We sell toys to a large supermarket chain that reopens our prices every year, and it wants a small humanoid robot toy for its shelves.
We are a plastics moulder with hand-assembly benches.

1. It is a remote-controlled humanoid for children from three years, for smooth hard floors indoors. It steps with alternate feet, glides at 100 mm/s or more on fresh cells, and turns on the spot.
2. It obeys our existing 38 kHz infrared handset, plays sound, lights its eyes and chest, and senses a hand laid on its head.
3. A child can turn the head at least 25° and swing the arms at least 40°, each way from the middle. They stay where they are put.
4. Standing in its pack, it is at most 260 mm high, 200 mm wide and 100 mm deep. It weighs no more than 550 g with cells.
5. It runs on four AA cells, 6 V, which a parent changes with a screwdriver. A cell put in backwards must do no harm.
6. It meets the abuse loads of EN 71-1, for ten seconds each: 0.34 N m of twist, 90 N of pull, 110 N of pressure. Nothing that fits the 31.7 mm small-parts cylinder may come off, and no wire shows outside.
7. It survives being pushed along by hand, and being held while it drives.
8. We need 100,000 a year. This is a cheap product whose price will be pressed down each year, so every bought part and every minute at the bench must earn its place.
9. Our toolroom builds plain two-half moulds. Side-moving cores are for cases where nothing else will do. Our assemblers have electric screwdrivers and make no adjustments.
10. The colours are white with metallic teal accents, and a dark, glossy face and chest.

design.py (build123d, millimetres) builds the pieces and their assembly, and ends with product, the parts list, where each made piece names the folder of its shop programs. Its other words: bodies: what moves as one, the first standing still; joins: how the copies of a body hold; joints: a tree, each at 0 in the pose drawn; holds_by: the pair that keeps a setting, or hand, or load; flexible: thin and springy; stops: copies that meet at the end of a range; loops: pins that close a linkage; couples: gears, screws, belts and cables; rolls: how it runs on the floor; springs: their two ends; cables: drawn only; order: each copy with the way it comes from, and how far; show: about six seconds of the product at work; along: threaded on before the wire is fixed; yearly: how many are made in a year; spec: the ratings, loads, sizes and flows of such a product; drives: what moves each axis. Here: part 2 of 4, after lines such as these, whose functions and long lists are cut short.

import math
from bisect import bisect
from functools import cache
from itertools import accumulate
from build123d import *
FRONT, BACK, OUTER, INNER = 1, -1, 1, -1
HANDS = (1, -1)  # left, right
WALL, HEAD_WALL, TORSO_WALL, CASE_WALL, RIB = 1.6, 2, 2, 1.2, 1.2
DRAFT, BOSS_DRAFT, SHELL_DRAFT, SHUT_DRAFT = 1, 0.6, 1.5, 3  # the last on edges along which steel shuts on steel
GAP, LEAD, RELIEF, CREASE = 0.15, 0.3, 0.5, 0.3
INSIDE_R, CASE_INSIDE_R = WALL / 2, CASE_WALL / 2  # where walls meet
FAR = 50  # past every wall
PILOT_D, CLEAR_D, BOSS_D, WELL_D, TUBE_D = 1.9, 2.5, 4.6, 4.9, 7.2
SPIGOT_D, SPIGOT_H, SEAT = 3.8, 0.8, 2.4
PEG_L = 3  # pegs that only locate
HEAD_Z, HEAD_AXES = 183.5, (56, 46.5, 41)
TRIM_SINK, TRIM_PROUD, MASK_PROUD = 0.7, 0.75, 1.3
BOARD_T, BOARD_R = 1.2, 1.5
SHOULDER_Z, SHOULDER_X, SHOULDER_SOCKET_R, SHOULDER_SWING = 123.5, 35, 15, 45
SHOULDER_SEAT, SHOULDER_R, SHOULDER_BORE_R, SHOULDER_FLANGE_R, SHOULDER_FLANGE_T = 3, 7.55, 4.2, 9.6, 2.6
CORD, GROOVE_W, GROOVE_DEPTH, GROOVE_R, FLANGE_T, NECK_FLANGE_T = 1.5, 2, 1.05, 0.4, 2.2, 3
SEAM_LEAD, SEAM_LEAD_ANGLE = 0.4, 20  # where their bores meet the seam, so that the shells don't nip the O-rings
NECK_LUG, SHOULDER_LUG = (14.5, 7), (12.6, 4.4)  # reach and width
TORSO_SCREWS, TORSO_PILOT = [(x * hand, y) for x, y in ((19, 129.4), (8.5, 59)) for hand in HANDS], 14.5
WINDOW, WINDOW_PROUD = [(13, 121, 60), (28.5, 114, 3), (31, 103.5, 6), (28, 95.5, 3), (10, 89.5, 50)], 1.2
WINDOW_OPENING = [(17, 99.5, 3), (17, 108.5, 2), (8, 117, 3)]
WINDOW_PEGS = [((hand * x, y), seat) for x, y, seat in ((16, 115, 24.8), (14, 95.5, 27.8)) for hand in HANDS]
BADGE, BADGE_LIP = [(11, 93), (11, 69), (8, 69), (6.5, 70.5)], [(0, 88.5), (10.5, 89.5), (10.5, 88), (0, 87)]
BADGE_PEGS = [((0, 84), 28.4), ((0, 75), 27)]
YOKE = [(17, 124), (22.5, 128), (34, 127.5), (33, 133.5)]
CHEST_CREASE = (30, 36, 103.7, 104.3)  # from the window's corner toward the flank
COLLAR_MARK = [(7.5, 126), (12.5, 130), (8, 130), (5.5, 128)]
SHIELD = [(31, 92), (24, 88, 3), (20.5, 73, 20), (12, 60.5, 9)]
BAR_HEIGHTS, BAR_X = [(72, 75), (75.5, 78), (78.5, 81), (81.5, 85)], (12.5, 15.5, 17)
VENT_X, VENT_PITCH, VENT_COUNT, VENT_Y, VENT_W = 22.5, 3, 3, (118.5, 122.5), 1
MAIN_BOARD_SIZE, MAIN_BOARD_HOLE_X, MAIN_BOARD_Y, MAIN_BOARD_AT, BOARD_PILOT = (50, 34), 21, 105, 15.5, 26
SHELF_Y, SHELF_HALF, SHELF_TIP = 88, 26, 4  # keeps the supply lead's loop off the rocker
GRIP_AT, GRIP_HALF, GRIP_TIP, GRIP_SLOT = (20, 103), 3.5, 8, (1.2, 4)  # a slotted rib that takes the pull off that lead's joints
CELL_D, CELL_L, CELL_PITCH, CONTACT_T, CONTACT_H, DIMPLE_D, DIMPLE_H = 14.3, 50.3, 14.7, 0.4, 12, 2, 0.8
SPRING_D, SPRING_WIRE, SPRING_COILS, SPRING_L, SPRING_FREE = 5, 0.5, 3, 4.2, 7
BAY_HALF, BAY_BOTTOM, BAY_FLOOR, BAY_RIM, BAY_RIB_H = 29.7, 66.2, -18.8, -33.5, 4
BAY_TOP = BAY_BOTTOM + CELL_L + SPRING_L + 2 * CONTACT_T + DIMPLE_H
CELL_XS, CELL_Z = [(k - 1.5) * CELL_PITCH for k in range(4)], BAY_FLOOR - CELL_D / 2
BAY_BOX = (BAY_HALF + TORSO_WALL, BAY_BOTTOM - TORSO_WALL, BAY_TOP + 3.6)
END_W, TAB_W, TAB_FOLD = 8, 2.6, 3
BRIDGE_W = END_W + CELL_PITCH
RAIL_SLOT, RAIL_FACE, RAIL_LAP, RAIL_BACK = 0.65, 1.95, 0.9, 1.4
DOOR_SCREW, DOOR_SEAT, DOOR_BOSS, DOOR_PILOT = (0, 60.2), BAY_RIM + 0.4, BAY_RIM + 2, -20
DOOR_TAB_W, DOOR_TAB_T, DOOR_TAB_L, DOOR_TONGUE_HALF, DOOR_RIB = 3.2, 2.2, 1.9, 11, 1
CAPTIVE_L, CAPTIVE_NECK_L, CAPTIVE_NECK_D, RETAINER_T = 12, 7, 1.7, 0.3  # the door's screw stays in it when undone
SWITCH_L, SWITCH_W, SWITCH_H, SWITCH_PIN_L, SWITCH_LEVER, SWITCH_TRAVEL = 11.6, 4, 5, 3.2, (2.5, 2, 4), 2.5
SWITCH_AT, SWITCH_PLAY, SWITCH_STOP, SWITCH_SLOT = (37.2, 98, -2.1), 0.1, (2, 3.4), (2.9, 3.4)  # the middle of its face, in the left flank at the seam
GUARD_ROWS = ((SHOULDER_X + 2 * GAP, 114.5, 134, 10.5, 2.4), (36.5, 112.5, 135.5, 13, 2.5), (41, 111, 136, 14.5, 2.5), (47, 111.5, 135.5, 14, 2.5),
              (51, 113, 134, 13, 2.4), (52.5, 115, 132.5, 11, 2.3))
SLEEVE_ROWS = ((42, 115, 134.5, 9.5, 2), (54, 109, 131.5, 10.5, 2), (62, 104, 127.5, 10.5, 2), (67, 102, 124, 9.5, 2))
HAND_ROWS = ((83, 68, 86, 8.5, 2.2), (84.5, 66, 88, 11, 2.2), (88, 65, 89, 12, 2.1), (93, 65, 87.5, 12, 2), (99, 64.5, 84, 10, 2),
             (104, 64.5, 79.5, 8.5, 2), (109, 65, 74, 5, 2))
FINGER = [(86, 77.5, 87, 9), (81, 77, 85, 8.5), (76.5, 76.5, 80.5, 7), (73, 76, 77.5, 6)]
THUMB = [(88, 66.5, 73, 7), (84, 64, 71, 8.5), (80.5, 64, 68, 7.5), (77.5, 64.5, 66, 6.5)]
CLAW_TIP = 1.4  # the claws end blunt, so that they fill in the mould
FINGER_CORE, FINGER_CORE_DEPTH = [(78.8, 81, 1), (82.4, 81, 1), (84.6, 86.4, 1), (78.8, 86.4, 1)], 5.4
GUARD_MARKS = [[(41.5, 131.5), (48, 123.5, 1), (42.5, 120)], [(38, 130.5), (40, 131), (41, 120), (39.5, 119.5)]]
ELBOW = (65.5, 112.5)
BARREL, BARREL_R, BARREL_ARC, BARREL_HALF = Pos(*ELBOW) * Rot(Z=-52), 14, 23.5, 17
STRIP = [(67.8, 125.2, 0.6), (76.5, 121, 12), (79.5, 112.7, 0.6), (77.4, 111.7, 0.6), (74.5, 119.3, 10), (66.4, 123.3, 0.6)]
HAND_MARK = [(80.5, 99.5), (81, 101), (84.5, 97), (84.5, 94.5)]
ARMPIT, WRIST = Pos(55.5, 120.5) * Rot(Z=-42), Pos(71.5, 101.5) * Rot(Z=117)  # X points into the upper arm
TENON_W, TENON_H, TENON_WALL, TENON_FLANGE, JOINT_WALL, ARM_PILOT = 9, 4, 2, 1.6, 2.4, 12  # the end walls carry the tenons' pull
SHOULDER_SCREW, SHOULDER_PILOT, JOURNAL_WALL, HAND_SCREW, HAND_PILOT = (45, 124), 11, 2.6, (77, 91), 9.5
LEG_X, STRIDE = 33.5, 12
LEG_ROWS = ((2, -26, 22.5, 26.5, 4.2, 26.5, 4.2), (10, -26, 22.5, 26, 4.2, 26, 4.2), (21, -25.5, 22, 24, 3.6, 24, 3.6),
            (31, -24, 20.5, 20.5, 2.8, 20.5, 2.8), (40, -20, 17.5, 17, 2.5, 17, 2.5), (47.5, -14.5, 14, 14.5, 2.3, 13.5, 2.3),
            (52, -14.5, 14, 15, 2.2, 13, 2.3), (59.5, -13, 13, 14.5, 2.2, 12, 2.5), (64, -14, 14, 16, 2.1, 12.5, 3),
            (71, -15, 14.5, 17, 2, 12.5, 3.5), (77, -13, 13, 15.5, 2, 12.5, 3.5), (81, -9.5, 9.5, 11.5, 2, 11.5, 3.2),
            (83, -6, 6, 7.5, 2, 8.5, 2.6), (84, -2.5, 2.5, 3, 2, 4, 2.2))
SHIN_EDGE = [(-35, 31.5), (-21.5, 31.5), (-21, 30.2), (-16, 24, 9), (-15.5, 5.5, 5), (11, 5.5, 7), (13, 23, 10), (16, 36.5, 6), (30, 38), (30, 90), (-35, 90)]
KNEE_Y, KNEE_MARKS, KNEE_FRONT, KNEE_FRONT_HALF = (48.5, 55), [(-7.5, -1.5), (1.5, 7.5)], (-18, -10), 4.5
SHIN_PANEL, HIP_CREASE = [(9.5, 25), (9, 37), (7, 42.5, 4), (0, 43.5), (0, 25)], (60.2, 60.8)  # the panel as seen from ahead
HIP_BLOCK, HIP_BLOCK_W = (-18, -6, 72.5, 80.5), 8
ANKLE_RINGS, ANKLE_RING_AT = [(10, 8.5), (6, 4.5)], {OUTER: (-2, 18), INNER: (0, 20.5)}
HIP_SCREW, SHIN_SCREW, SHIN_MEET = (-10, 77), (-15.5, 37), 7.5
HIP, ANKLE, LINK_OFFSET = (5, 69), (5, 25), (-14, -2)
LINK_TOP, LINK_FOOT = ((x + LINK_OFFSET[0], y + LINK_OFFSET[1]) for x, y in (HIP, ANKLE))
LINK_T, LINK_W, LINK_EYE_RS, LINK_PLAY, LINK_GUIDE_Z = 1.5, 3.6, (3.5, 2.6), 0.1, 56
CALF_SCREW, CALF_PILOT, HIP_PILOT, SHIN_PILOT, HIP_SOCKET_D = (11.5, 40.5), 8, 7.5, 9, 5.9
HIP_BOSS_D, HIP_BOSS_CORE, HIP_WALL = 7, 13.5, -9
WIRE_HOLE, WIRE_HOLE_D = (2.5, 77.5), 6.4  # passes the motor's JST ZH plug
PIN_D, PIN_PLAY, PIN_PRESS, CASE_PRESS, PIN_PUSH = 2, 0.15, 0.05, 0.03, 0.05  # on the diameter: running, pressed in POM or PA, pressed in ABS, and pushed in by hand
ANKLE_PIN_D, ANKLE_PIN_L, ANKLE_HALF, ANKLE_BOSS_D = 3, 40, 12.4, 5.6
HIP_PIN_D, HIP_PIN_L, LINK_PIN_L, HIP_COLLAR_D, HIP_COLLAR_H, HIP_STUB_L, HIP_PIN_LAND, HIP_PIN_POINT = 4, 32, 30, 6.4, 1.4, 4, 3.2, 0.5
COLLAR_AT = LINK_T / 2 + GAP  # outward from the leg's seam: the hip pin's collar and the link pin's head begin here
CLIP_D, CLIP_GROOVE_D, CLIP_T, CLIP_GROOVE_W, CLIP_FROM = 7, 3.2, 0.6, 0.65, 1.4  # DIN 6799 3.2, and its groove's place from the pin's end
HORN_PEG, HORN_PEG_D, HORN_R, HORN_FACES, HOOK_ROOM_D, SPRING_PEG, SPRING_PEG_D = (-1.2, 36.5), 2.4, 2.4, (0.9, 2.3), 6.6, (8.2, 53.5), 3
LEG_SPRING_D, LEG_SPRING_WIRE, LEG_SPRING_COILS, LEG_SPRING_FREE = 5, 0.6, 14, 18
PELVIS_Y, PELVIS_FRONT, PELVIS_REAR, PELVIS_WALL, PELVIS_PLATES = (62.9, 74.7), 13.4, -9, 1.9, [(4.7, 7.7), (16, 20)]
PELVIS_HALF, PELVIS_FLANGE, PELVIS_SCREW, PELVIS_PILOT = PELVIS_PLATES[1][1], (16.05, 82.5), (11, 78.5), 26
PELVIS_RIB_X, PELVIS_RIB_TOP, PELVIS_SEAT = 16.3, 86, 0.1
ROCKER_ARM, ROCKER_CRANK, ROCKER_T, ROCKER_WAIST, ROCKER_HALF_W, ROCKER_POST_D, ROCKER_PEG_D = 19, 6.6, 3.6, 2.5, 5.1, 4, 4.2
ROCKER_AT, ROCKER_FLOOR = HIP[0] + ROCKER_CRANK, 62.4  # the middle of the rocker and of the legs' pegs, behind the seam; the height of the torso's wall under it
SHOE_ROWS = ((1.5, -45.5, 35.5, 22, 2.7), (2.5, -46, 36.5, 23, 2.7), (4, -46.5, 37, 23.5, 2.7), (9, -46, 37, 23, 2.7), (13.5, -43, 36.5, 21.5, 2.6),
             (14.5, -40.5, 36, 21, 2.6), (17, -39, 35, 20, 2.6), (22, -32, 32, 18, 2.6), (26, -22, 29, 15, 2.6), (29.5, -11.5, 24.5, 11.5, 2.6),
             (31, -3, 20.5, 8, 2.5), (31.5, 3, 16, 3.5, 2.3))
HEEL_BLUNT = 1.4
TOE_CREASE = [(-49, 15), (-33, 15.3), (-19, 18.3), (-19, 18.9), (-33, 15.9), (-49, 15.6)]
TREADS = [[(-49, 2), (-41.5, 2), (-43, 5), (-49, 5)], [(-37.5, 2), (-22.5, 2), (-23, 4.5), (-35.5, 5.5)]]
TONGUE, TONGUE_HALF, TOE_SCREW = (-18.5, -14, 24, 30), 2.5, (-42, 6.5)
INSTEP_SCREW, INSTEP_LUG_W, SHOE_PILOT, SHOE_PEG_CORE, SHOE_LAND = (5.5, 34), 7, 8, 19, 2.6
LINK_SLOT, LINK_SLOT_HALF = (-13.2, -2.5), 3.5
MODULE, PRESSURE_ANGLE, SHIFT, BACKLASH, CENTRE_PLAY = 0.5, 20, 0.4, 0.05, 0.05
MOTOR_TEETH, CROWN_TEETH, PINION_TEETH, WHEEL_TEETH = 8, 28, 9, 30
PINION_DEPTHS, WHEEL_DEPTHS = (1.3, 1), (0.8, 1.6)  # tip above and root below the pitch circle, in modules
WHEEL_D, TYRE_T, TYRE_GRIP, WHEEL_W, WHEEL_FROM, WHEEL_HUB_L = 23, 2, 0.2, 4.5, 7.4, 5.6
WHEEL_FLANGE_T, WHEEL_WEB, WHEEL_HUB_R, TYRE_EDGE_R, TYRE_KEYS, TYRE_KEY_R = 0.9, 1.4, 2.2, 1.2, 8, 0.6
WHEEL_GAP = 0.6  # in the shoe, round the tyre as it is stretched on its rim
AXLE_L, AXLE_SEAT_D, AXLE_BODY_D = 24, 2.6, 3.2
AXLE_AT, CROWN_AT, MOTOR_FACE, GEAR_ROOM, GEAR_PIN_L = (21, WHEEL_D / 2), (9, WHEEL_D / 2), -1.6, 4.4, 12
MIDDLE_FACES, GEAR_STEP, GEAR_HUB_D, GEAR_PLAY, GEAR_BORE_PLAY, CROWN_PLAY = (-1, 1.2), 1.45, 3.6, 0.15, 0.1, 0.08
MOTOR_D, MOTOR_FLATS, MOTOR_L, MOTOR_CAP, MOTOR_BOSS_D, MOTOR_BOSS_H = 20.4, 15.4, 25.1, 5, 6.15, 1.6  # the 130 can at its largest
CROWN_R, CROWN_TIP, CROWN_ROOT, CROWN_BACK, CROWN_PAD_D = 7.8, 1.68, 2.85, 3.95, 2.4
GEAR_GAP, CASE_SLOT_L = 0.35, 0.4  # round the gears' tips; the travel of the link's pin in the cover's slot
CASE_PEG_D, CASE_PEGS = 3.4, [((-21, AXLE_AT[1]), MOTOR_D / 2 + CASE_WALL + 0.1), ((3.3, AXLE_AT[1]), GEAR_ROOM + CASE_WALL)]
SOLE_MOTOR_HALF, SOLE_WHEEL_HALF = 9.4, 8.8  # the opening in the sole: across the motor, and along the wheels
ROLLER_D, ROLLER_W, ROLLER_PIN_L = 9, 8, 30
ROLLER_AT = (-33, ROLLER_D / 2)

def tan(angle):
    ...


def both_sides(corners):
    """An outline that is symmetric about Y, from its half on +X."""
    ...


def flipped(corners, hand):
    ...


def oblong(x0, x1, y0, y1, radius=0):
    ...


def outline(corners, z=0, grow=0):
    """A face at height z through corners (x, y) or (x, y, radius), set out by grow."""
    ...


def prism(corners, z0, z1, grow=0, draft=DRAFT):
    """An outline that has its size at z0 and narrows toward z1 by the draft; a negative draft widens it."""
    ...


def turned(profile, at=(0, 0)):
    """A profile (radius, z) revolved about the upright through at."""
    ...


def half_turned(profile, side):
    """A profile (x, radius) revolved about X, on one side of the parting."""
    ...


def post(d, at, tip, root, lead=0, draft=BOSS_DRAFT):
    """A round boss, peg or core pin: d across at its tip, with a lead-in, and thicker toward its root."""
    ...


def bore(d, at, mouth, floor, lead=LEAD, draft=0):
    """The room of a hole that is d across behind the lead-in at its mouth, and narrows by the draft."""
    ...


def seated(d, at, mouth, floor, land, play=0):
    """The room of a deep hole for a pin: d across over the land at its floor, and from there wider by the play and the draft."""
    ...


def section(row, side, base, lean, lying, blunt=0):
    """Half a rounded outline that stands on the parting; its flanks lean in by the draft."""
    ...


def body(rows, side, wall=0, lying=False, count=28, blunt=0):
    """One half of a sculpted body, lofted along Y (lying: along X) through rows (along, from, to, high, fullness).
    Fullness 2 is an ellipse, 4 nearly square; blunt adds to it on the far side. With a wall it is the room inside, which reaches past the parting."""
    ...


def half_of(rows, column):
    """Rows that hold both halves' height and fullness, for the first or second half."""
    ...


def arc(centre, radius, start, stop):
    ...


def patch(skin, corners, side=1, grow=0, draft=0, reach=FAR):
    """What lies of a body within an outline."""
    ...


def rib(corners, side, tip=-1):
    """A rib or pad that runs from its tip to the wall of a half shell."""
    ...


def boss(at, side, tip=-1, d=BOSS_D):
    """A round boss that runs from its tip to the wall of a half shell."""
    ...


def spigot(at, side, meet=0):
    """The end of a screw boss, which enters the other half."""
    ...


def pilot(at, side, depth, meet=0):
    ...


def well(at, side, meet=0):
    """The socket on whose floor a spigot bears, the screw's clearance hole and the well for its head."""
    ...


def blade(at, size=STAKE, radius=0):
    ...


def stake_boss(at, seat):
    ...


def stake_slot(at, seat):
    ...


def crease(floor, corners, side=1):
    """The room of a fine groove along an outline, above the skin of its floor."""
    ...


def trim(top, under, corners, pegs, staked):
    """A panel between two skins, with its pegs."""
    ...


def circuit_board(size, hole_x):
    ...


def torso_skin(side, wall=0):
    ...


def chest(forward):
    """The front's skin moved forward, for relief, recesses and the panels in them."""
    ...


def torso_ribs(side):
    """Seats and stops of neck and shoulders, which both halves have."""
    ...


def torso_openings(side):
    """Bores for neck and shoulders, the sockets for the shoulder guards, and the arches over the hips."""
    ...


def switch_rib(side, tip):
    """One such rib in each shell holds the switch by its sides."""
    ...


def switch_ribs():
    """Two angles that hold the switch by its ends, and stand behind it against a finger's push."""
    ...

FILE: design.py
def make_torso_front():
    board_bosses = [(hand * MAIN_BOARD_HOLE_X, MAIN_BOARD_Y) for hand in HANDS]
    seats = WINDOW_PEGS + BADGE_PEGS
    lean = lambda y: BAR_X[1] + (BAR_X[2] - BAR_X[1]) * (y - BAR_HEIGHTS[0][0]) / (BAR_HEIGHTS[-1][1] - BAR_HEIGHTS[0][0])
    bars = [flipped([(BAR_X[0], low), (lean(low), low), (lean(high), high), (BAR_X[0], high)], hand) for low, high in BAR_HEIGHTS for hand in HANDS]
    vent_xs = [VENT_X + k * VENT_PITCH for k in range(VENT_COUNT)]
    vents = [flipped(oblong(x - VENT_W / 2, x + VENT_W / 2, *VENT_Y), hand) for x in vent_xs for hand in HANDS]
    pelvis_bosses = [(hand * PELVIS_SCREW[0], PELVIS_SCREW[1]) for hand in HANDS]
    cheeks = [flipped(oblong(PELVIS_RIB_X, PELVIS_RIB_X + WALL, 0, PELVIS_RIB_TOP), hand) for hand in HANDS]
    webs = [flipped(oblong(PELVIS_SCREW[0], PELVIS_RIB_X + 1, PELVIS_SCREW[1] - RIB / 2, PELVIS_SCREW[1] + RIB / 2), hand) for hand in HANDS]
    cradle = oblong(-PELVIS_HALF, PELVIS_HALF, *PELVIS_Y)
    with BuildPart() as shell:
        add(torso_skin(FRONT))
        add([patch(chest(RELIEF), both_sides(panel)) for panel in (YOKE, SHIELD)] + [patch(chest(RELIEF), vent) for vent in vents])
        add([patch(chest(2 * RELIEF), mark) for mark in (both_sides(COLLAR_MARK), *bars)])
        with BuildPart(mode=Mode.SUBTRACT):
            add(torso_skin(FRONT, TORSO_WALL))
            add(torso_ribs(FRONT), mode=Mode.SUBTRACT)
            add([*(rib(cheek, FRONT) for cheek in cheeks), switch_rib(FRONT, 0)], mode=Mode.SUBTRACT)
            add([rib(web, FRONT, PELVIS_FRONT + 0.3) for web in webs], mode=Mode.SUBTRACT)  # tie the pelvis's bosses to the cheeks
            add([rib(oblong(a - 1.8, a + 1.8, 0, b), FRONT) for a, b in TORSO_SCREWS[2:]], mode=Mode.SUBTRACT)  # join the lower bosses to the wall
            add([*(boss(at, FRONT) for at in TORSO_SCREWS), *(boss(at, FRONT, MAIN_BOARD_AT + BOARD_T) for at in board_bosses),
                 *(boss(at, FRONT, PELVIS_FRONT) for at in pelvis_bosses), *(stake_boss(at, seat) for at, seat in seats)], mode=Mode.SUBTRACT)
        add([prism(cradle, PELVIS_FRONT, -1, PELVIS_SEAT, -BOSS_DRAFT), prism(cradle, 2, -1, PELVIS_SEAT, -SEAM_LEAD_ANGLE)], mode=Mode.SUBTRACT)  # the cheeks' slots take the pelvis
        add([bore(PILOT_D, at, PELVIS_FRONT, PELVIS_PILOT, draft=BOSS_DRAFT) for at in pelvis_bosses], mode=Mode.SUBTRACT)
        add([crease(chest(-CREASE), flipped(oblong(*CHEST_CREASE), hand)) for hand in HANDS], mode=Mode.SUBTRACT)
        add(torso_openings(FRONT), mode=Mode.SUBTRACT)
        add([spigot(at, FRONT) for at in TORSO_SCREWS])
        add([pilot(at, FRONT, TORSO_PILOT) for at in TORSO_SCREWS], mode=Mode.SUBTRACT)
        add([bore(PILOT_D, at, MAIN_BOARD_AT + BOARD_T, BOARD_PILOT, draft=BOSS_DRAFT) for at in board_bosses], mode=Mode.SUBTRACT)
        with BuildPart(mode=Mode.SUBTRACT):  # one recess for window and badge
            add([prism(both_sides(WINDOW), 1, FAR, GAP, 0), prism(both_sides(BADGE), 1, FAR, GAP, 0)])
            add(chest(-TRIM_SINK + 0.1), mode=Mode.SUBTRACT)
        add([stake_slot(at, seat) for at, seat in seats], mode=Mode.SUBTRACT)
        add(prism(both_sides(WINDOW_OPENING), MAIN_BOARD_AT, FAR, draft=0), mode=Mode.SUBTRACT)  # for the lamp and the infrared receiver
    return shell.part


def make_chest_window(staked=True):
    return trim(chest(WINDOW_PROUD), chest(0.2 - TRIM_SINK), both_sides(WINDOW), WINDOW_PEGS, staked)


def make_belly_badge(staked=True):
    with BuildPart() as badge:
        add(trim(chest(2 * RELIEF), chest(0.2 - TRIM_SINK), both_sides(BADGE), BADGE_PEGS, staked))
        with BuildPart():  # the ridge under the window
            add(patch(chest(3 * RELIEF), both_sides(BADGE_LIP)))
            add(chest(0), mode=Mode.SUBTRACT)
        add(prism(both_sides(WINDOW), 1, FAR, GAP, 0), mode=Mode.SUBTRACT)
    return badge.part


def contact_places():
    """Middle of each contact and its wall: 1 at the bottom of the bay, -1 at the top. Three bridges, then the minus and the plus end."""
    return [(-CELL_PITCH, 1), (CELL_PITCH, 1), (0, -1), (CELL_XS[0], -1), (CELL_XS[3], -1)]


def bay_wall(way):
    return BAY_BOTTOM if way > 0 else BAY_TOP


def contact_rails():
    """An angle at each edge of each contact, which slides in behind it."""
    angle = [(GAP, -0.5), (RAIL_BACK, -0.5), (RAIL_BACK, RAIL_FACE), (-RAIL_LAP, RAIL_FACE), (-RAIL_LAP, RAIL_SLOT), (GAP, RAIL_SLOT)]
    return [prism([(at + hand * (width / 2 + a), bay_wall(way) + way * b) for a, b in angle], BAY_FLOOR + 0.1, BAY_FLOOR - CONTACT_H, draft=BOSS_DRAFT)
            for (at, way), width in zip(contact_places(), 3 * [BRIDGE_W] + 2 * [END_W]) for hand in HANDS]


def level_at(shell, z):
    """The largest face that lies square to the pull at this depth."""
    return shell.faces().filter_by(Plane.XY).filter_by_position(Axis.Z, z - GAP, z + GAP).sort_by(SortBy.AREA)[-1]


def make_torso_back():
    # With the battery bay, the switch's ribs and the ring that keeps the rocker on its post
    half, low, high = BAY_BOX
    (x, y, z), (slot_half, slot_depth), (grip_x, grip_y), (wide, long) = SWITCH_AT, SWITCH_SLOT, GRIP_AT, GRIP_SLOT
    tab_window = oblong(CELL_PITCH - DOOR_TAB_W / 2 - 0.3, CELL_PITCH + DOOR_TAB_W / 2 + 0.3, BAY_TOP - 1, BAY_TOP + DOOR_TAB_L + 0.3)
    box, deep, keeper = oblong(-half, half, low, high, 3), -BAY_FLOOR - WALL, -ROCKER_AT - ROCKER_T / 2 - 0.25
    with BuildPart() as shell:
        add(torso_skin(BACK))
        add(prism(box, 0, BAY_RIM - WALL, draft=BOSS_DRAFT))
        add([post(BOSS_D, DOOR_SCREW, DOOR_BOSS, 0), prism(oblong(-RIB / 2, RIB / 2, DOOR_SCREW[1], low + 1), DOOR_BOSS + 0.5, -1, draft=-BOSS_DRAFT)])
        with BuildPart(mode=Mode.SUBTRACT):
            add(torso_skin(BACK, TORSO_WALL))
            add(prism(box, -deep, -FAR, -0.3, -BOSS_DRAFT), mode=Mode.SUBTRACT)
            with BuildPart() as behind_bay:
                add(prism(box, 0.5, -deep, -WALL, BOSS_DRAFT))
                fillet(behind_bay.faces().sort_by(Axis.Z)[0].edges(), INSIDE_R)
            add(torso_ribs(BACK), mode=Mode.SUBTRACT)
            add([*switch_ribs(), switch_rib(BACK, SWITCH_W / 2 + SWITCH_PLAY - z)], mode=Mode.SUBTRACT)
            add([boss(at, BACK, d=TUBE_D) for at in TORSO_SCREWS], mode=Mode.SUBTRACT)
            add([rib(oblong(a - 2.6, a + 2.6, b, HEAD_Z), BACK) for a, b in TORSO_SCREWS[:2]], mode=Mode.SUBTRACT)  # join the upper wells to the wall
            add([boss((0, HIP[1]), BACK, -keeper, TUBE_D), rib(oblong(-SHELF_HALF, SHELF_HALF, SHELF_Y, SHELF_Y + 1), BACK, SHELF_TIP),
                 rib(oblong(grip_x - RIB / 2, grip_x + RIB / 2, grip_y - GRIP_HALF, grip_y + GRIP_HALF), BACK, GRIP_TIP)], mode=Mode.SUBTRACT)
        add([bore(TUBE_D - 2 * RIB, (0, HIP[1]), keeper, -deep, 0, BOSS_DRAFT),
             prism(blade(GRIP_AT, (3 * RIB, wide)), -GRIP_TIP + 0.1, -GRIP_TIP - long),
             prism(oblong(x - 1, FAR, y - slot_half, y + slot_half), 0, -slot_depth)], mode=Mode.SUBTRACT)  # the last for the switch's lever
        add([prism(flipped(oblong(ROCKER_ARM - 4, ROCKER_ARM + 2, ROCKER_FLOOR, HIP[1]), hand), 0, keeper - 0.3) for hand in HANDS], mode=Mode.SUBTRACT)  # room for the rocker's forks
        add(torso_openings(BACK), mode=Mode.SUBTRACT)
        add([well(at, BACK) for at in TORSO_SCREWS], mode=Mode.SUBTRACT)
        with BuildPart(mode=Mode.SUBTRACT):  # the bay, with ribs between the cells
            add(prism(oblong(-BAY_HALF, BAY_HALF, BAY_BOTTOM, BAY_TOP, 1), BAY_FLOOR, -FAR, draft=-BOSS_DRAFT))
            add([prism(oblong(k * CELL_PITCH - 0.7, k * CELL_PITCH + 0.7, BAY_BOTTOM + 3, BAY_TOP - 3), BAY_FLOOR + 0.1, BAY_FLOOR - BAY_RIB_H)
                 for k in (-1, 0, 1)], mode=Mode.SUBTRACT)
            add(contact_rails(), mode=Mode.SUBTRACT)
            add(prism(oblong(-FAR, FAR, 0, BAY_TOP + 2 * GAP), BAY_RIM, -FAR, draft=0))  # where the door lies
        for at, way in contact_places():
            slit = oblong(at - TAB_W / 2 - 0.2, at + TAB_W / 2 + 0.2, bay_wall(way), bay_wall(way) + way)
            add(prism(slit, INSIDE_R - deep, BAY_FLOOR - 0.1, draft=0), mode=Mode.SUBTRACT)
        for hand in HANDS:  # windows in the bay's wall that take the door's tabs
            add(prism(flipped(tab_window, hand), -deep + 0.1, BAY_RIM - 0.1, draft=BOSS_DRAFT), mode=Mode.SUBTRACT)
        thread_from = DOOR_SEAT + CAPTIVE_NECK_L
        add([bore(CLEAR_D + 0.1, DOOR_SCREW, DOOR_BOSS, thread_from, 0.1, BOSS_DRAFT), bore(PILOT_D, DOOR_SCREW, thread_from, DOOR_PILOT, 0.1, BOSS_DRAFT)], mode=Mode.SUBTRACT)
        # The bay's floor is rounded into its side walls and ribs, the shelf and the grip; at its end walls it stays square, as the contacts stand there
        fillet(level_at(shell, BAY_FLOOR).outer_wire().edges().sort_by(SortBy.LENGTH)[-2:], INSIDE_R)
        roots = [*level_at(shell, BAY_FLOOR).inner_wires(), *level_at(shell, -deep).inner_wires().filter_by_position(Axis.Y, SHELF_Y, grip_y + GRIP_HALF)]
        fillet([edge for root in roots for edge in root.edges()], RIB / 2)
    return shell.part


def make_battery_door():
    half, low, _ = BAY_BOX
    with BuildPart() as door:
        add(prism(oblong(0.4 - half, half - 0.4, low + 0.4, BAY_TOP + GAP, 2.5), BAY_RIM, BAY_RIM - WALL))
        add(prism(both_sides([(TUBE_D / 2, DOOR_SCREW[1] - TUBE_D / 2 - 0.6, TUBE_D / 2), (DOOR_TONGUE_HALF, low + 3)]), BAY_RIM, BAY_RIM - WALL))
        fillet(door.faces().sort_by(Axis.Z)[0].edges(), 0.6)
        add(post(TUBE_D - 0.2, DOOR_SCREW, DOOR_BOSS - RETAINER_T, BAY_RIM))
        add([prism(oblong(k * CELL_PITCH - DOOR_RIB / 2, k * CELL_PITCH + DOOR_RIB / 2, BAY_BOTTOM + 5, BAY_TOP - 2), BAY_RIM + BAY_RIB_H, BAY_RIM, draft=-BOSS_DRAFT)
             for k in (-1, 0, 1)])  # between the cells
        add([post(WELL_D, DOOR_SCREW, DOOR_SEAT, -FAR), post(CLEAR_D, DOOR_SCREW, 0, -FAR, draft=0)], mode=Mode.SUBTRACT)
        for hand in HANDS:
            add(prism(flipped(oblong(CELL_PITCH - DOOR_TAB_W / 2, CELL_PITCH + DOOR_TAB_W / 2, BAY_TOP - 3, BAY_TOP + DOOR_TAB_L), hand), BAY_RIM, BAY_RIM + DOOR_TAB_T))
            add(prism(flipped(oblong(BAY_HALF - RIB, BAY_HALF - 0.05, BAY_BOTTOM + 5, BAY_TOP - 3), hand), BAY_RIM, BAY_RIM + 1.5))  # guides in the bay
    return door.part


def contact_outline(width, tab):
    """A contact as it is blanked: Y = 0 stands on the bay's floor, and the tab points down through it."""
    return both_sides([(TAB_W / 2, -tab, 0.6), (TAB_W / 2, 0, 0.2), (width / 2, 0, 0.5), (width / 2, CONTACT_H, 2)])


def dimples(width):
    """The places of a contact's poles. A dimple there meets a cell's plus pip, or centres a spring."""
    return [(x, CELL_D / 2) for x in sorted({hand * (width - END_W) / 2 for hand in HANDS})]


def contact(width, folded):
    """Z = 0 lies on the bay's wall. The tab is folded over inside the torso, where a lead is soldered to it."""
    bend = WALL - 0.3
    with BuildPart() as plate:
        extrude(outline(contact_outline(width, contact_tab())), CONTACT_T, dir=(0, 0, 1))
        for z, mode in ((CONTACT_T, Mode.ADD), (0, Mode.SUBTRACT)):
            add([turned([(0, z), (DIMPLE_D / 2 + DIMPLE_H, z), (DIMPLE_D / 2, z + DIMPLE_H), (0, z + DIMPLE_H)], at) for at in dimples(width)], mode=mode)
        if folded:
            add(prism(oblong(-5, 5, -20, -bend), -1, 1, draft=0), mode=Mode.SUBTRACT)
            with BuildSketch(Plane.YZ) as fold:
                add(outline([(-bend + 0.5, 0), (-WALL - CONTACT_T, 0, 0.7), (-WALL - CONTACT_T, TAB_FOLD), (-WALL, TAB_FOLD), (-WALL, CONTACT_T, 0.3), (-bend + 0.5, CONTACT_T)]))
            extrude(fold.sketch, TAB_W / 2, both=True)
    return plate.part


def contact_tab():
    return WALL + TAB_FOLD - 0.15


def make_bridge_contact(folded=True):
    return contact(BRIDGE_W, folded)


def make_end_contact(folded=True):
    return contact(END_W, folded)


def make_cell_spring():
    return turned(oblong(SPRING_D / 2 - SPRING_WIRE, SPRING_D / 2, 0, SPRING_L))


def make_main_board():
    return circuit_board(MAIN_BOARD_SIZE, MAIN_BOARD_HOLE_X)


def pelvis_holes(hand, reach=FAR):
    """The holes for one leg's hip pin and link pin, each through two plates and with a lead-in. A push fit: at its tightest the ABS gives by 0.04."""
    r, mouth, end = (HIP_PIN_D + PIN_PUSH) / 2, PELVIS_HALF - 0.2, PELVIS_PLATES[0][0] - 0.5
    hole = turned([(0, end), (r, end), (r, mouth - LEAD), (r + 2 * LEAD, mouth + LEAD), (r + 2 * LEAD, reach), (0, reach)])
    return [Pos(0, y, -x) * Rot(Y=90 * hand) * hole for x, y in (HIP, LINK_TOP)]


def make_pelvis(holes=True):
    """Carries both legs' pins and the rocker. Its floor and flange lie in front, the flange between the torso's cheeks, and the pins' clips go in from behind."""
    (low, high), (flange_half, flange_top), floor = PELVIS_Y, PELVIS_FLANGE, PELVIS_FRONT - PELVIS_WALL
    (inner, outer), shoulder = PELVIS_PLATES, ROCKER_T / 2 + GAP - ROCKER_AT
    bays = [(WALL / 2, inner[0]), (inner[1], outer[0])]
    with BuildPart() as pelvis:
        add(prism(oblong(-PELVIS_HALF, PELVIS_HALF, low, high, 0.6), PELVIS_FRONT, PELVIS_REAR, draft=BOSS_DRAFT))
        add(prism(oblong(-flange_half, flange_half, high - 4, flange_top, 1.5), PELVIS_FRONT, PELVIS_FRONT - SEAT))
        with BuildPart(mode=Mode.SUBTRACT):
            add([prism(flipped(oblong(*bay, low + PELVIS_WALL, high - PELVIS_WALL, 0.4), hand), floor, -FAR, -0.1, -BOSS_DRAFT) for bay in bays for hand in HANDS])
        add([post(ROCKER_POST_D, (0, HIP[1]), -ROCKER_AT - ROCKER_T / 2, floor + 0.5, LEAD),  # the rocker turns on it, against two shoulders
             prism(oblong(-0.55, 0.55, low + 1, high - 1), PELVIS_REAR + 0.5, shoulder)])
        add([bore(CLEAR_D, (hand * PELVIS_SCREW[0], PELVIS_SCREW[1]), PELVIS_FRONT - SEAT, PELVIS_FRONT + 1) for hand in HANDS], mode=Mode.SUBTRACT)
        if holes:
            add([hole for hand in HANDS for hole in pelvis_holes(hand)], mode=Mode.SUBTRACT)
    return pelvis.part


def make_rocker():
    """Its forks hold a peg of each leg, so that one leg goes back as the other goes forward."""
    jaw, hub = ROCKER_PEG_D / 2 + 0.06, ROCKER_POST_D / 2 + 2.2
    tip, root = ROCKER_ARM + 2, ROCKER_ARM - 3.2
    half = [(root - 5.5, ROCKER_WAIST, 2), (root - 0.8, ROCKER_HALF_W, 3), (tip, ROCKER_HALF_W - 1.1, 0.5),
            (tip, jaw + 0.3, 0.3), (ROCKER_ARM, jaw, 3), (root, jaw + 0.3, 1.2)]
    with BuildPart() as rocker:
        with BuildSketch():
            add(outline(both_sides([(x, -y, r) for x, y, r in half] + half[::-1])))
            Circle(hub)
        extrude(amount=ROCKER_T)
        add(bore(ROCKER_POST_D + PIN_PLAY + 0.05, (0, 0), ROCKER_T, -1), mode=Mode.SUBTRACT)
    return rocker.part


# ---------------------------------------------------------------- arms (the left one; the right is its mirror image)
def beyond(joint, start, stop, side):
    """The slice between two planes across a joint of the arm."""
    return joint * prism(oblong(start, stop, -FAR, FAR), 0, side * 20)


def tenon(joint, side):
    """Half a flanged tenon, which the upper arm's halves close round."""
    half, wide = TENON_W / 2, TENON_W / 2 + TENON_FLANGE
    return [joint * prism(oblong(-1, JOINT_WALL + 1, -half, half), 0, side * TENON_H),
            joint * prism(oblong(JOINT_WALL + GAP, 2 * JOINT_WALL + GAP, -wide, wide, 0.4), 0, side * (TENON_H + TENON_FLANGE))]


def tenon_core(joint, side):
    return joint * prism(oblong(-JOINT_WALL - 1, 3 * JOINT_WALL, TENON_WALL - TENON_W / 2, TENON_W / 2 - TENON_WALL), 0, side * (TENON_H - TENON_WALL))


def arm_boss(at, side):
    """The front half has a screw's boss, and the back half the tube for its well."""
    return boss(at, side, d=BOSS_D if side == FRONT else TUBE_D)


def arm_hole(at, side, depth):
    return pilot(at, side, depth) if side == FRONT else well(at, side)


@cache
def shoulder(side):
    guard = lambda wall=0: body(GUARD_ROWS, side, wall, lying=True, count=16)
    sleeve = lambda wall=0: body(SLEEVE_ROWS, side, wall, lying=True, count=8)
    seat, groove = SHOULDER_X - SHOULDER_SEAT - 0.2, SHOULDER_R - GROOVE_DEPTH
    middle = SHOULDER_X - SHOULDER_SEAT / 2
    journal = [(seat - SHOULDER_FLANGE_T - 0.3, 0), (seat - SHOULDER_FLANGE_T + 0.1, SHOULDER_FLANGE_R), (seat - 0.1, SHOULDER_FLANGE_R), (seat, SHOULDER_R),
               (middle - GROOVE_W / 2, SHOULDER_R), (middle - GROOVE_W / 2 + 0.05, groove, GROOVE_R), (middle + GROOVE_W / 2 - 0.05, groove, GROOVE_R),
               (middle + GROOVE_W / 2, SHOULDER_R), (SHOULDER_X + RIB, SHOULDER_R), (SHOULDER_X + RIB, 0)]
    reach, width = SHOULDER_LUG
    with BuildPart() as half:
        add([guard(), sleeve()])
        if side == FRONT:
            add([patch(guard().moved(Pos(Z=RELIEF)), mark) for mark in GUARD_MARKS])
        add(beyond(ARMPIT, -FAR, -0.1, side), mode=Mode.INTERSECT)
        with BuildPart(mode=Mode.SUBTRACT):
            add([guard(WALL), sleeve(WALL)])
            add(beyond(ARMPIT, -FAR, -0.1 - JOINT_WALL, side), mode=Mode.INTERSECT)
            add(beyond(Pos(GUARD_ROWS[0][0], SHOULDER_Z), JOURNAL_WALL, FAR, side), mode=Mode.INTERSECT)
            add(arm_boss(SHOULDER_SCREW, side), mode=Mode.SUBTRACT)
        add(Pos(Y=SHOULDER_Z) * half_turned(journal, side))
        add(prism(oblong(seat - SHOULDER_FLANGE_T + 0.2, seat - 0.2, SHOULDER_Z - reach, SHOULDER_Z - SHOULDER_R), 0, side * width / 2, draft=0))  # stop lug
        add(tenon(ARMPIT, side))
        add([tenon_core(ARMPIT, side), Pos(Y=SHOULDER_Z) * half_turned(oblong(seat - 4, SHOULDER_X + 4, 0, SHOULDER_BORE_R), side)], mode=Mode.SUBTRACT)
        if side == FRONT:
            add(spigot(SHOULDER_SCREW, side))
        add(arm_hole(SHOULDER_SCREW, side, SHOULDER_PILOT), mode=Mode.SUBTRACT)
    return half.part


def barrel(side, wall=0):
    end = BARREL_R - BARREL_ARC + math.sqrt((BARREL_ARC - wall) ** 2 - BARREL_HALF ** 2)
    with BuildPart() as solid:
        with BuildSketch():
            with BuildLine():
                belly = ThreePointArc((-BARREL_HALF, side * end), (0, side * (BARREL_R - wall)), (BARREL_HALF, side * end))
                Polyline(belly @ 1, (BARREL_HALF, 0), (-BARREL_HALF, 0), belly @ 0)
            make_face()
        revolve(axis=Axis.X, revolution_arc=180)
    return BARREL * solid.part


@cache
def upper_arm(side):
    with BuildPart() as half:
        add(barrel(side))
        if side == FRONT:
            add(patch(barrel(side, -RELIEF), STRIP))  # the raised strip along its outer side
        for joint in (ARMPIT, WRIST):
            add(beyond(joint, 0, FAR, side), mode=Mode.INTERSECT)
        with BuildPart(mode=Mode.SUBTRACT):
            add(barrel(side, WALL))
            for joint in (ARMPIT, WRIST):
                add(beyond(joint, JOINT_WALL, FAR, side), mode=Mode.INTERSECT)
            add(arm_boss(ELBOW, side), mode=Mode.SUBTRACT)
        mortise = prism(oblong(-1, JOINT_WALL + 1, -TENON_W / 2, TENON_W / 2), 0, side * (TENON_H + 0.05), 0.1)
        add([joint * mortise for joint in (ARMPIT, WRIST)], mode=Mode.SUBTRACT)
        if side == FRONT:
            add(spigot(ELBOW, side))
        add(arm_hole(ELBOW, side, ARM_PILOT), mode=Mode.SUBTRACT)
    return half.part


def claw(rows, side):
    """A claw that rises off the parting toward its blunt tip."""
    root, (tip, _, _, high) = HAND_ROWS[0][0] - 0.3, rows[-1]
    with BuildPart() as solid:
        loft([section((*row, 2), side, (high - CLAW_TIP) * (root - row[0]) / (root - tip), 0, False) for row in rows])
    return solid.part


@cache
def hand_half(side):
    with BuildPart() as half:
        add(body(HAND_ROWS, side, count=16))
        if side == FRONT:
            add(patch(body(HAND_ROWS, side, count=16).moved(Pos(Z=RELIEF)), HAND_MARK))
        add([claw(rows, side) for rows in ((FINGER, THUMB) if side == FRONT else (FINGER,))])
        add(beyond(WRIST, -FAR, -0.1, side), mode=Mode.INTERSECT)
        with BuildPart(mode=Mode.SUBTRACT):
            add(body(HAND_ROWS, side, WALL, count=16))
            add(beyond(WRIST, -FAR, -0.1 - JOINT_WALL, side), mode=Mode.INTERSECT)
            add(arm_boss(HAND_SCREW, side), mode=Mode.SUBTRACT)
        add(tenon(WRIST, side))
        add([tenon_core(WRIST, side), prism(FINGER_CORE, 0, side * FINGER_CORE_DEPTH, draft=4)], mode=Mode.SUBTRACT)
        if side == FRONT:
            add(spigot(HAND_SCREW, side))
        add(arm_hole(HAND_SCREW, side, HAND_PILOT), mode=Mode.SUBTRACT)
    return half.part

# ---------------------------------------------------------------- legs (the left one; the right is its mirror image)
def leg_skin(side, wall=0):
    return body(half_of(LEG_ROWS, side == INNER), side, wall, count=40)


def scoop(at, side, seat):
    """Opens a screw's well toward the front of the leg."""
    return prism(oblong(at[0] - 10, at[0], at[1] - WELL_D / 2 + 0.2, at[1] + WELL_D / 2 - 0.2), side * seat, side * FAR, draft=-BOSS_DRAFT)


@cache
def leg_half(side):
    (low, high), raised, link_face = KNEE_Y, leg_skin(side, -RELIEF), LINK_T / 2 + 0.25
    pin_head, hook = COLLAR_AT + HIP_COLLAR_H + GAP, LEG_SPRING_D / 2 + 0.25
    with BuildPart() as half:
        add(leg_skin(side))
        add([patch(raised, [(a, low), (b, low), (b - 1, high, 0.8), (a + 1, high, 0.8)], side) for a, b in KNEE_MARKS])
        add(patch(raised, oblong(*KNEE_FRONT, low, high), side, draft=8, reach=KNEE_FRONT_HALF))  # the knee's front mark, across the seam
        with BuildPart():  # the raised panel on the shin, across the seam
            add(Rot(Y=-90) * prism(flipped(SHIN_PANEL, side), 0, FAR, draft=0))
            add(raised, mode=Mode.INTERSECT)
        add(crease(leg_skin(side, CREASE), oblong(-FAR, FAR, *HIP_CREASE), side), mode=Mode.SUBTRACT)
        with BuildPart():  # rings round the ankle
            with BuildSketch():
                with Locations(ANKLE_RING_AT[side]):
                    for outer, inner in ANKLE_RINGS:
                        Circle(outer)
                        Circle(inner, mode=Mode.SUBTRACT)
            extrude(amount=side * FAR)
            add(raised, mode=Mode.INTERSECT)
        if side == INNER:
            add(patch(raised, oblong(*HIP_BLOCK), side, draft=2, reach=HIP_BLOCK_W))  # the block over the hip screw's boss
            add([post(HIP_BOSS_D + 0.4, HIP, PELVIS_HALF - LEG_X, HIP_WALL),
                 post(ROCKER_PEG_D - 0.05, (ROCKER_AT, HIP[1]), ROCKER_ARM - 2.4 - LEG_X, -3, LEAD)])
        add(prism(SHIN_EDGE, 0, side * LEG_X), mode=Mode.INTERSECT)
        with BuildPart(mode=Mode.SUBTRACT):
            add(leg_skin(side, WALL))
            guide = rib(oblong(-FAR, LINK_TOP[0] + 4, LINK_GUIDE_Z, LINK_GUIDE_Z + 1), side, link_face)  # for the link
            add([post(ANKLE_BOSS_D, ANKLE, side * (ANKLE_HALF + 0.2), side * FAR, draft=SHELL_DRAFT), guide], mode=Mode.SUBTRACT)
            if side == OUTER:
                add([boss(HIP_SCREW, side, d=HIP_SOCKET_D), boss(HIP_SCREW, side, pin_head, TUBE_D), boss(SHIN_SCREW, side, d=BOSS_D + 0.16), boss(CALF_SCREW, side),
                     boss(HIP, side, pin_head, HIP_BOSS_D), boss(SPRING_PEG, side, hook, SPRING_PEG_D + 2.2),
                     rib(oblong(LINK_TOP[0], LINK_TOP[0] + 1, LINK_TOP[1] - 3.5, LINK_TOP[1] + 4), side, pin_head)], mode=Mode.SUBTRACT)  # behind the link pin's head
            else:
                add([boss(HIP_SCREW, side), boss(SHIN_SCREW, side, SHIN_MEET, TUBE_D), boss(CALF_SCREW, side, d=TUBE_D), boss(HIP, side, d=HIP_BOSS_D),
                     boss(SPRING_PEG, side, d=SPRING_PEG_D), rib(oblong(SPRING_PEG[0], FAR, SPRING_PEG[1] - 0.5, SPRING_PEG[1] + 0.5), side, hook)], mode=Mode.SUBTRACT)
        add(seated(ANKLE_PIN_D + PIN_PUSH, ANKLE, side * (ANKLE_HALF + 0.2), side * (ANKLE_PIN_L / 2 + GAP), HIP_PIN_LAND), mode=Mode.SUBTRACT)
        if side == OUTER:
            add([post(BOSS_D, SHIN_SCREW, -SHIN_MEET, 0), spigot(SHIN_SCREW, side, -SHIN_MEET), spigot(CALF_SCREW, side)])
            add([pilot(SHIN_SCREW, side, SHIN_PILOT, -SHIN_MEET), pilot(CALF_SCREW, side, CALF_PILOT), well(HIP_SCREW, side), scoop(HIP_SCREW, side, SEAT),
                 bore(HIP_PIN_D + PIN_PLAY + 0.1, HIP, pin_head, HIP_BOSS_CORE, draft=BOSS_DRAFT),
                 bore(SPRING_PEG_D + GAP, SPRING_PEG, hook, SHIN_PILOT, draft=BOSS_DRAFT)], mode=Mode.SUBTRACT)
        else:
            add([spigot(HIP_SCREW, side), post(HIP_BOSS_D - 0.1, HIP, COLLAR_AT - GAP, -0.5),
                 post(SPRING_PEG_D - 0.15, SPRING_PEG, hook + PEG_L, -0.5, LEAD)])
            add([pilot(HIP_SCREW, side, HIP_PILOT), well(SHIN_SCREW, side, SHIN_MEET), scoop(SHIN_SCREW, side, SHIN_MEET + SEAT), well(CALF_SCREW, side),
                 seated(HIP_PIN_D + PIN_PLAY, HIP, COLLAR_AT - GAP, PELVIS_HALF - LEG_X - 0.1, HIP_PIN_LAND), post(WIRE_HOLE_D, WIRE_HOLE, -3, -FAR)], mode=Mode.SUBTRACT)
            reach, middle = math.hypot(*LINK_OFFSET), math.degrees(math.atan2(*LINK_OFFSET[::-1]))
            swing = STRIDE - math.degrees(PIN_PLAY / reach)
            with BuildSketch(Plane.XY.offset(-3)):  # the link pin runs in this slot, whose ends stop the stride
                SlotArc(arc(HIP, reach, middle - swing, middle + swing), HIP_PIN_D + 2 * PIN_PLAY)
            extrude(amount=-FAR, mode=Mode.SUBTRACT)
    return half.part


def link_outline():
    """The link as it is blanked, along Y, with a neck of 45 degrees under its upper eye."""
    half, (top, foot), waist = (HIP[1] - ANKLE[1]) / 2, LINK_EYE_RS, LINK_W / 2
    neck = half - top * tan(22.5)
    return both_sides([(foot, -half - foot, foot - 0.1), (foot, foot / 2 - half, 2), (waist, 1.4 * foot - half, 2),
                       (waist, neck - top + waist, 2), (top, neck, top - 0.1), (top, half + top, top - 0.1)])


def link_eyes():
    return [((0, way * (HIP[1] - ANKLE[1]) / 2), d + LINK_PLAY) for way, d in ((1, HIP_PIN_D), (-1, PIN_D))]


def make_link():
    # Makes a parallelogram with the leg, which keeps the torso upright over the sole
    with BuildPart() as link:
        with BuildSketch():
            add(outline(link_outline()))
            for at, d in link_eyes():
                with Locations(at):
                    Circle(d / 2, mode=Mode.SUBTRACT)
        extrude(amount=LINK_T)
    return link.part


def leg_spring_ends():
    """Where the middle of the wire lies, behind the peg of the shoe's horn and behind that of the shin."""
    low, high = Vector(*HORN_PEG, 0), Vector(*SPRING_PEG, 0)
    way = (high - low).normalized()
    return low - way * (HORN_PEG_D + LEG_SPRING_WIRE) / 2, high + way * (SPRING_PEG_D + LEG_SPRING_WIRE) / 2


def leg_spring_length():
    start, stop = leg_spring_ends()
    return (stop - start).length


def make_leg_spring():
    return turned(oblong(LEG_SPRING_D / 2 - LEG_SPRING_WIRE, LEG_SPRING_D / 2, 0, leg_spring_length()))


def pin_profile(d, length):
    return [(0, 0), (d / 2 - 0.2, 0), (d / 2, 0.2), (d / 2, length - 0.2), (d / 2 - 0.2, length), (0, length)]


def headed_profile(length, stub=0):
    """A pin of the hip: pointed, with a head so far from its point, and a stub beyond the head."""
    r, rim, top = HIP_PIN_D / 2, HIP_COLLAR_D / 2, length + HIP_COLLAR_H
    head = [(r, length - 0.1), (r + 0.1, length), (rim - 0.2, length), (rim, length + 0.2), (rim, top - 0.2), (rim - 0.2, top)]
    beyond_head = [(r + 0.1, top), (r, top + 0.1), (r, top + stub - LEAD), (r - LEAD, top + stub)] if stub else []
    return [(0, 0), (r - HIP_PIN_POINT, 0), (r, HIP_PIN_POINT), *head, *beyond_head, (0, top + stub)]


def make_hip_pin():
    """The leg's inner shell turns below the collar, and its outer shell on the stub. A clip in the groove keeps the leg on the pelvis."""
    with BuildPart() as pin:
        add(turned(headed_profile(HIP_PIN_L, HIP_STUB_L)))
        add(turned(oblong(CLIP_GROOVE_D / 2, HIP_PIN_D, CLIP_FROM, CLIP_FROM + CLIP_GROOVE_W)), mode=Mode.SUBTRACT)
    return pin.part


def make_link_pin():
    return turned(headed_profile(LINK_PIN_L))


def make_pin(length, d=PIN_D):
    return turned(pin_profile(d, length))


def make_ankle_pin():
    return make_pin(ANKLE_PIN_L, ANKLE_PIN_D)


def make_roller_pin():
    return make_pin(ROLLER_PIN_L)


def axle_profile():
    """Z = 0 is its middle. The output gear is pressed over its seat up to the body, and the wheels until the ends meet the floors of their hubs."""
    end, r, seat, thick = AXLE_L / 2, PIN_D / 2, AXLE_SEAT_D / 2, AXLE_BODY_D / 2
    return [(0, -end), (r - 0.2, -end), (r, 0.2 - end), (r, GEAR_PLAY - GEAR_END), (seat, 0.6 - GEAR_END), (seat, -GEAR_STEP), (thick, -GEAR_STEP),
            (thick, GEAR_END), (r, GEAR_END), (r, end - 0.2), (r - 0.2, end), (0, end)]


def make_axle():
    return turned(axle_profile())


# ---------------------------------------------------------------- feet
def pitch_r(teeth):
    return MODULE * teeth / 2


def depths(teeth):
    return PINION_DEPTHS if teeth < WHEEL_TEETH else WHEEL_DEPTHS


def tip_r(teeth):
    return pitch_r(teeth) + MODULE * depths(teeth)[0]


def middle_place():
    """The middle gear stands above the crown gear and the axle, at its centre distance from each."""
    centres, half = pitch_r(PINION_TEETH) + pitch_r(WHEEL_TEETH) + CENTRE_PLAY, (AXLE_AT[0] - CROWN_AT[0]) / 2
    return CROWN_AT[0] + half, CROWN_AT[1] + math.sqrt(centres ** 2 - half ** 2)


MIDDLE_AT = middle_place()
CASE_HALF, CASE_BOSS, GEAR_END = GEAR_ROOM + CASE_WALL, GEAR_PIN_L / 2 + 1.1, GEAR_ROOM - GEAR_PLAY


@cache
def shoe_half(side):
    skin = lambda wall=0: body(SHOE_ROWS, side, wall, count=40, blunt=HEEL_BLUNT)
    (x, y), (peg_x, peg_y), (near, far) = INSTEP_SCREW, HORN_PEG, HORN_FACES
    horn = [(x, y - 4), (x, y - 0.5), (peg_x + HORN_R * tan(22.5), peg_y + HORN_R, HORN_R - 0.1), (peg_x - HORN_R, peg_y + HORN_R, HORN_R - 0.1),
            (peg_x - HORN_R, peg_y - HORN_R / 2, HORN_R), (LINK_SLOT[1] + 0.7, y - 4.5)]
    well_r, well_end = WHEEL_D / 2 + TYRE_GRIP + WHEEL_GAP, WHEEL_FROM + WHEEL_W + WHEEL_GAP
    wheel_well = [(0, 0), (well_r + well_end * tan(BOSS_DRAFT), 0), (well_r, side * well_end, TYRE_EDGE_R + WHEEL_GAP), (0, side * well_end)]
    steps = [(ROLLER_AT[0] - ROLLER_D / 2 - 0.5, ROLLER_W / 2 + 0.2), (MOTOR_FACE - MOTOR_L - CASE_WALL - 0.4, SOLE_MOTOR_HALF),
             (MOTOR_FACE + CASE_WALL + 0.5, CASE_HALF + 0.3), (AXLE_AT[0] - SOLE_WHEEL_HALF, well_end), (AXLE_AT[0] + SOLE_WHEEL_HALF, 0)]
    sole = [(at - max(way * (width - before), 0) * way * tan(SHUT_DRAFT), z)
            for (_, before), (at, width) in zip([(0, 0), *steps], steps) for way, z in ((1, before), (-1, width))]
    with BuildPart() as half:
        add(skin())
        add([patch(skin(-0.4), tread, side, draft=BOSS_DRAFT) for tread in TREADS])
        add(crease(skin(CREASE), TOE_CREASE, side), mode=Mode.SUBTRACT)
        add(prism(oblong(*TONGUE, 0.8), 0, side * TONGUE_HALF))
        add(prism(oblong(x - 2.8, x + 2.8, y - 6, y + 2.6, 2.5), 0, side * (INSTEP_LUG_W if side == OUTER else SEAT)))  # inside the shin
        add(prism(horn, 0, side * far))  # the leg's spring is hooked between the horns of both halves
        add(post(HOOK_ROOM_D, HORN_PEG, side * near, -side, draft=SHELL_DRAFT), mode=Mode.SUBTRACT)
        with BuildPart(mode=Mode.SUBTRACT):
            add(skin(WALL))
            add([boss(ANKLE, side, CASE_HALF + 0.2, ANKLE_BOSS_D), boss(ANKLE, side, ANKLE_HALF - WALL, ANKLE_BOSS_D + 3), boss(ROLLER_AT, side, ROLLER_W / 2 + 0.3),
                 boss(TOE_SCREW, side, d=BOSS_D if side == OUTER else TUBE_D), rib(oblong(-FAR, TOE_SCREW[0] + 1.4, 0, TOE_SCREW[1] + 1.4), side),
                 *(boss(at, side, top + 0.1, CASE_PEG_D + 2 * RIB) for at, top in CASE_PEGS)], mode=Mode.SUBTRACT)
        # Openings for gearbox, wheels and roller below, and for the link and the motor's leads above
        add(Rot(X=90) * prism([(a, side * b) for a, b in sole], 0, -SHOE_ROWS[0][0] - WALL - 0.4, draft=0), mode=Mode.SUBTRACT)
        add(prism(oblong(*LINK_SLOT, ANKLE[1], y - 2), 0, side * LINK_SLOT_HALF), mode=Mode.SUBTRACT)
        add(turned(wheel_well, AXLE_AT), mode=Mode.SUBTRACT)  # keeps the inside of heel and sole off the tyre
        add([seated(ANKLE_PIN_D + PIN_PLAY, ANKLE, side * (CASE_HALF + 0.2), side * (ANKLE_HALF + 0.1), SHOE_LAND),
             post(ANKLE_BOSS_D + 0.6, ANKLE, side * ANKLE_HALF, side * FAR),  # takes the boss of the shin's flap
             seated(PIN_D + 0.05, ROLLER_AT, side * (ROLLER_W / 2 + 0.3), side * (ROLLER_PIN_L / 2 + 0.2), SHOE_LAND),
             *(bore(CASE_PEG_D + 0.2, at, side * (top + 0.1), side * SHOE_PEG_CORE, draft=BOSS_DRAFT) for at, top in CASE_PEGS)], mode=Mode.SUBTRACT)
        if side == OUTER:
            add([*(spigot(at, side) for at in (TOE_SCREW, INSTEP_SCREW)), post(HORN_PEG_D - 0.05, HORN_PEG, -far, near + 0.5, LEAD)])
            add([pilot(at, side, SHOE_PILOT) for at in (TOE_SCREW, INSTEP_SCREW)], mode=Mode.SUBTRACT)
        else:
            add([*(well(at, side) for at in (TOE_SCREW, INSTEP_SCREW)), bore(HORN_PEG_D + 0.1, HORN_PEG, -near, -far - 1, 0.15)], mode=Mode.SUBTRACT)
    return half.part


def motor_room(side, wall):
    """Half the cradle round the motor's can, with rounded corners at its ends, grown by a wall."""
    y, back = AXLE_AT[1], MOTOR_FACE - MOTOR_L
    with BuildPart() as solid:
        add(prism(oblong(back, MOTOR_FACE, y - MOTOR_FLATS / 2, y + MOTOR_FLATS / 2), 0, side * 15, wall + GAP, BOSS_DRAFT))
        add(Pos(Y=y) * half_turned(oblong(back - 5, MOTOR_FACE + 5, 0, MOTOR_D / 2 + 0.1 + wall), side), mode=Mode.INTERSECT)
        rear, *_, front = solid.faces().sort_by(Axis.X)
        ends = [rear] if wall else [rear, front]  # outside, the gears' room joins its front
        fillet([edge for end in ends for edge in end.edges() if side * edge.center().Z > 1], CASE_INSIDE_R + wall)
    return solid.part


def gear_room(side, wall):
    """Half the room round the three gears, with rounded corners at its floor, grown by a wall."""
    high, corner = GEAR_ROOM + wall, CASE_INSIDE_R + wall
    with BuildPart() as solid:
        add(prism(oblong(MOTOR_FACE + CASE_WALL + GAP - wall, AXLE_AT[0], AXLE_AT[1] - 7.4, AXLE_AT[1] + 7.4), 0, side * high, wall, BOSS_DRAFT))
        fillet(solid.faces().sort_by(Axis((0, 0, 0), (0, 0, side)))[-1].edges(), corner)
        for at, r in ((CROWN_AT, CROWN_R), (MIDDLE_AT, tip_r(WHEEL_TEETH)), (AXLE_AT, tip_r(WHEEL_TEETH))):
            rim = r + GEAR_GAP + wall
            add(turned([(0, 0), (rim + high * tan(BOSS_DRAFT), 0), (rim, side * high, corner), (0, side * high)], at))
    return solid.part
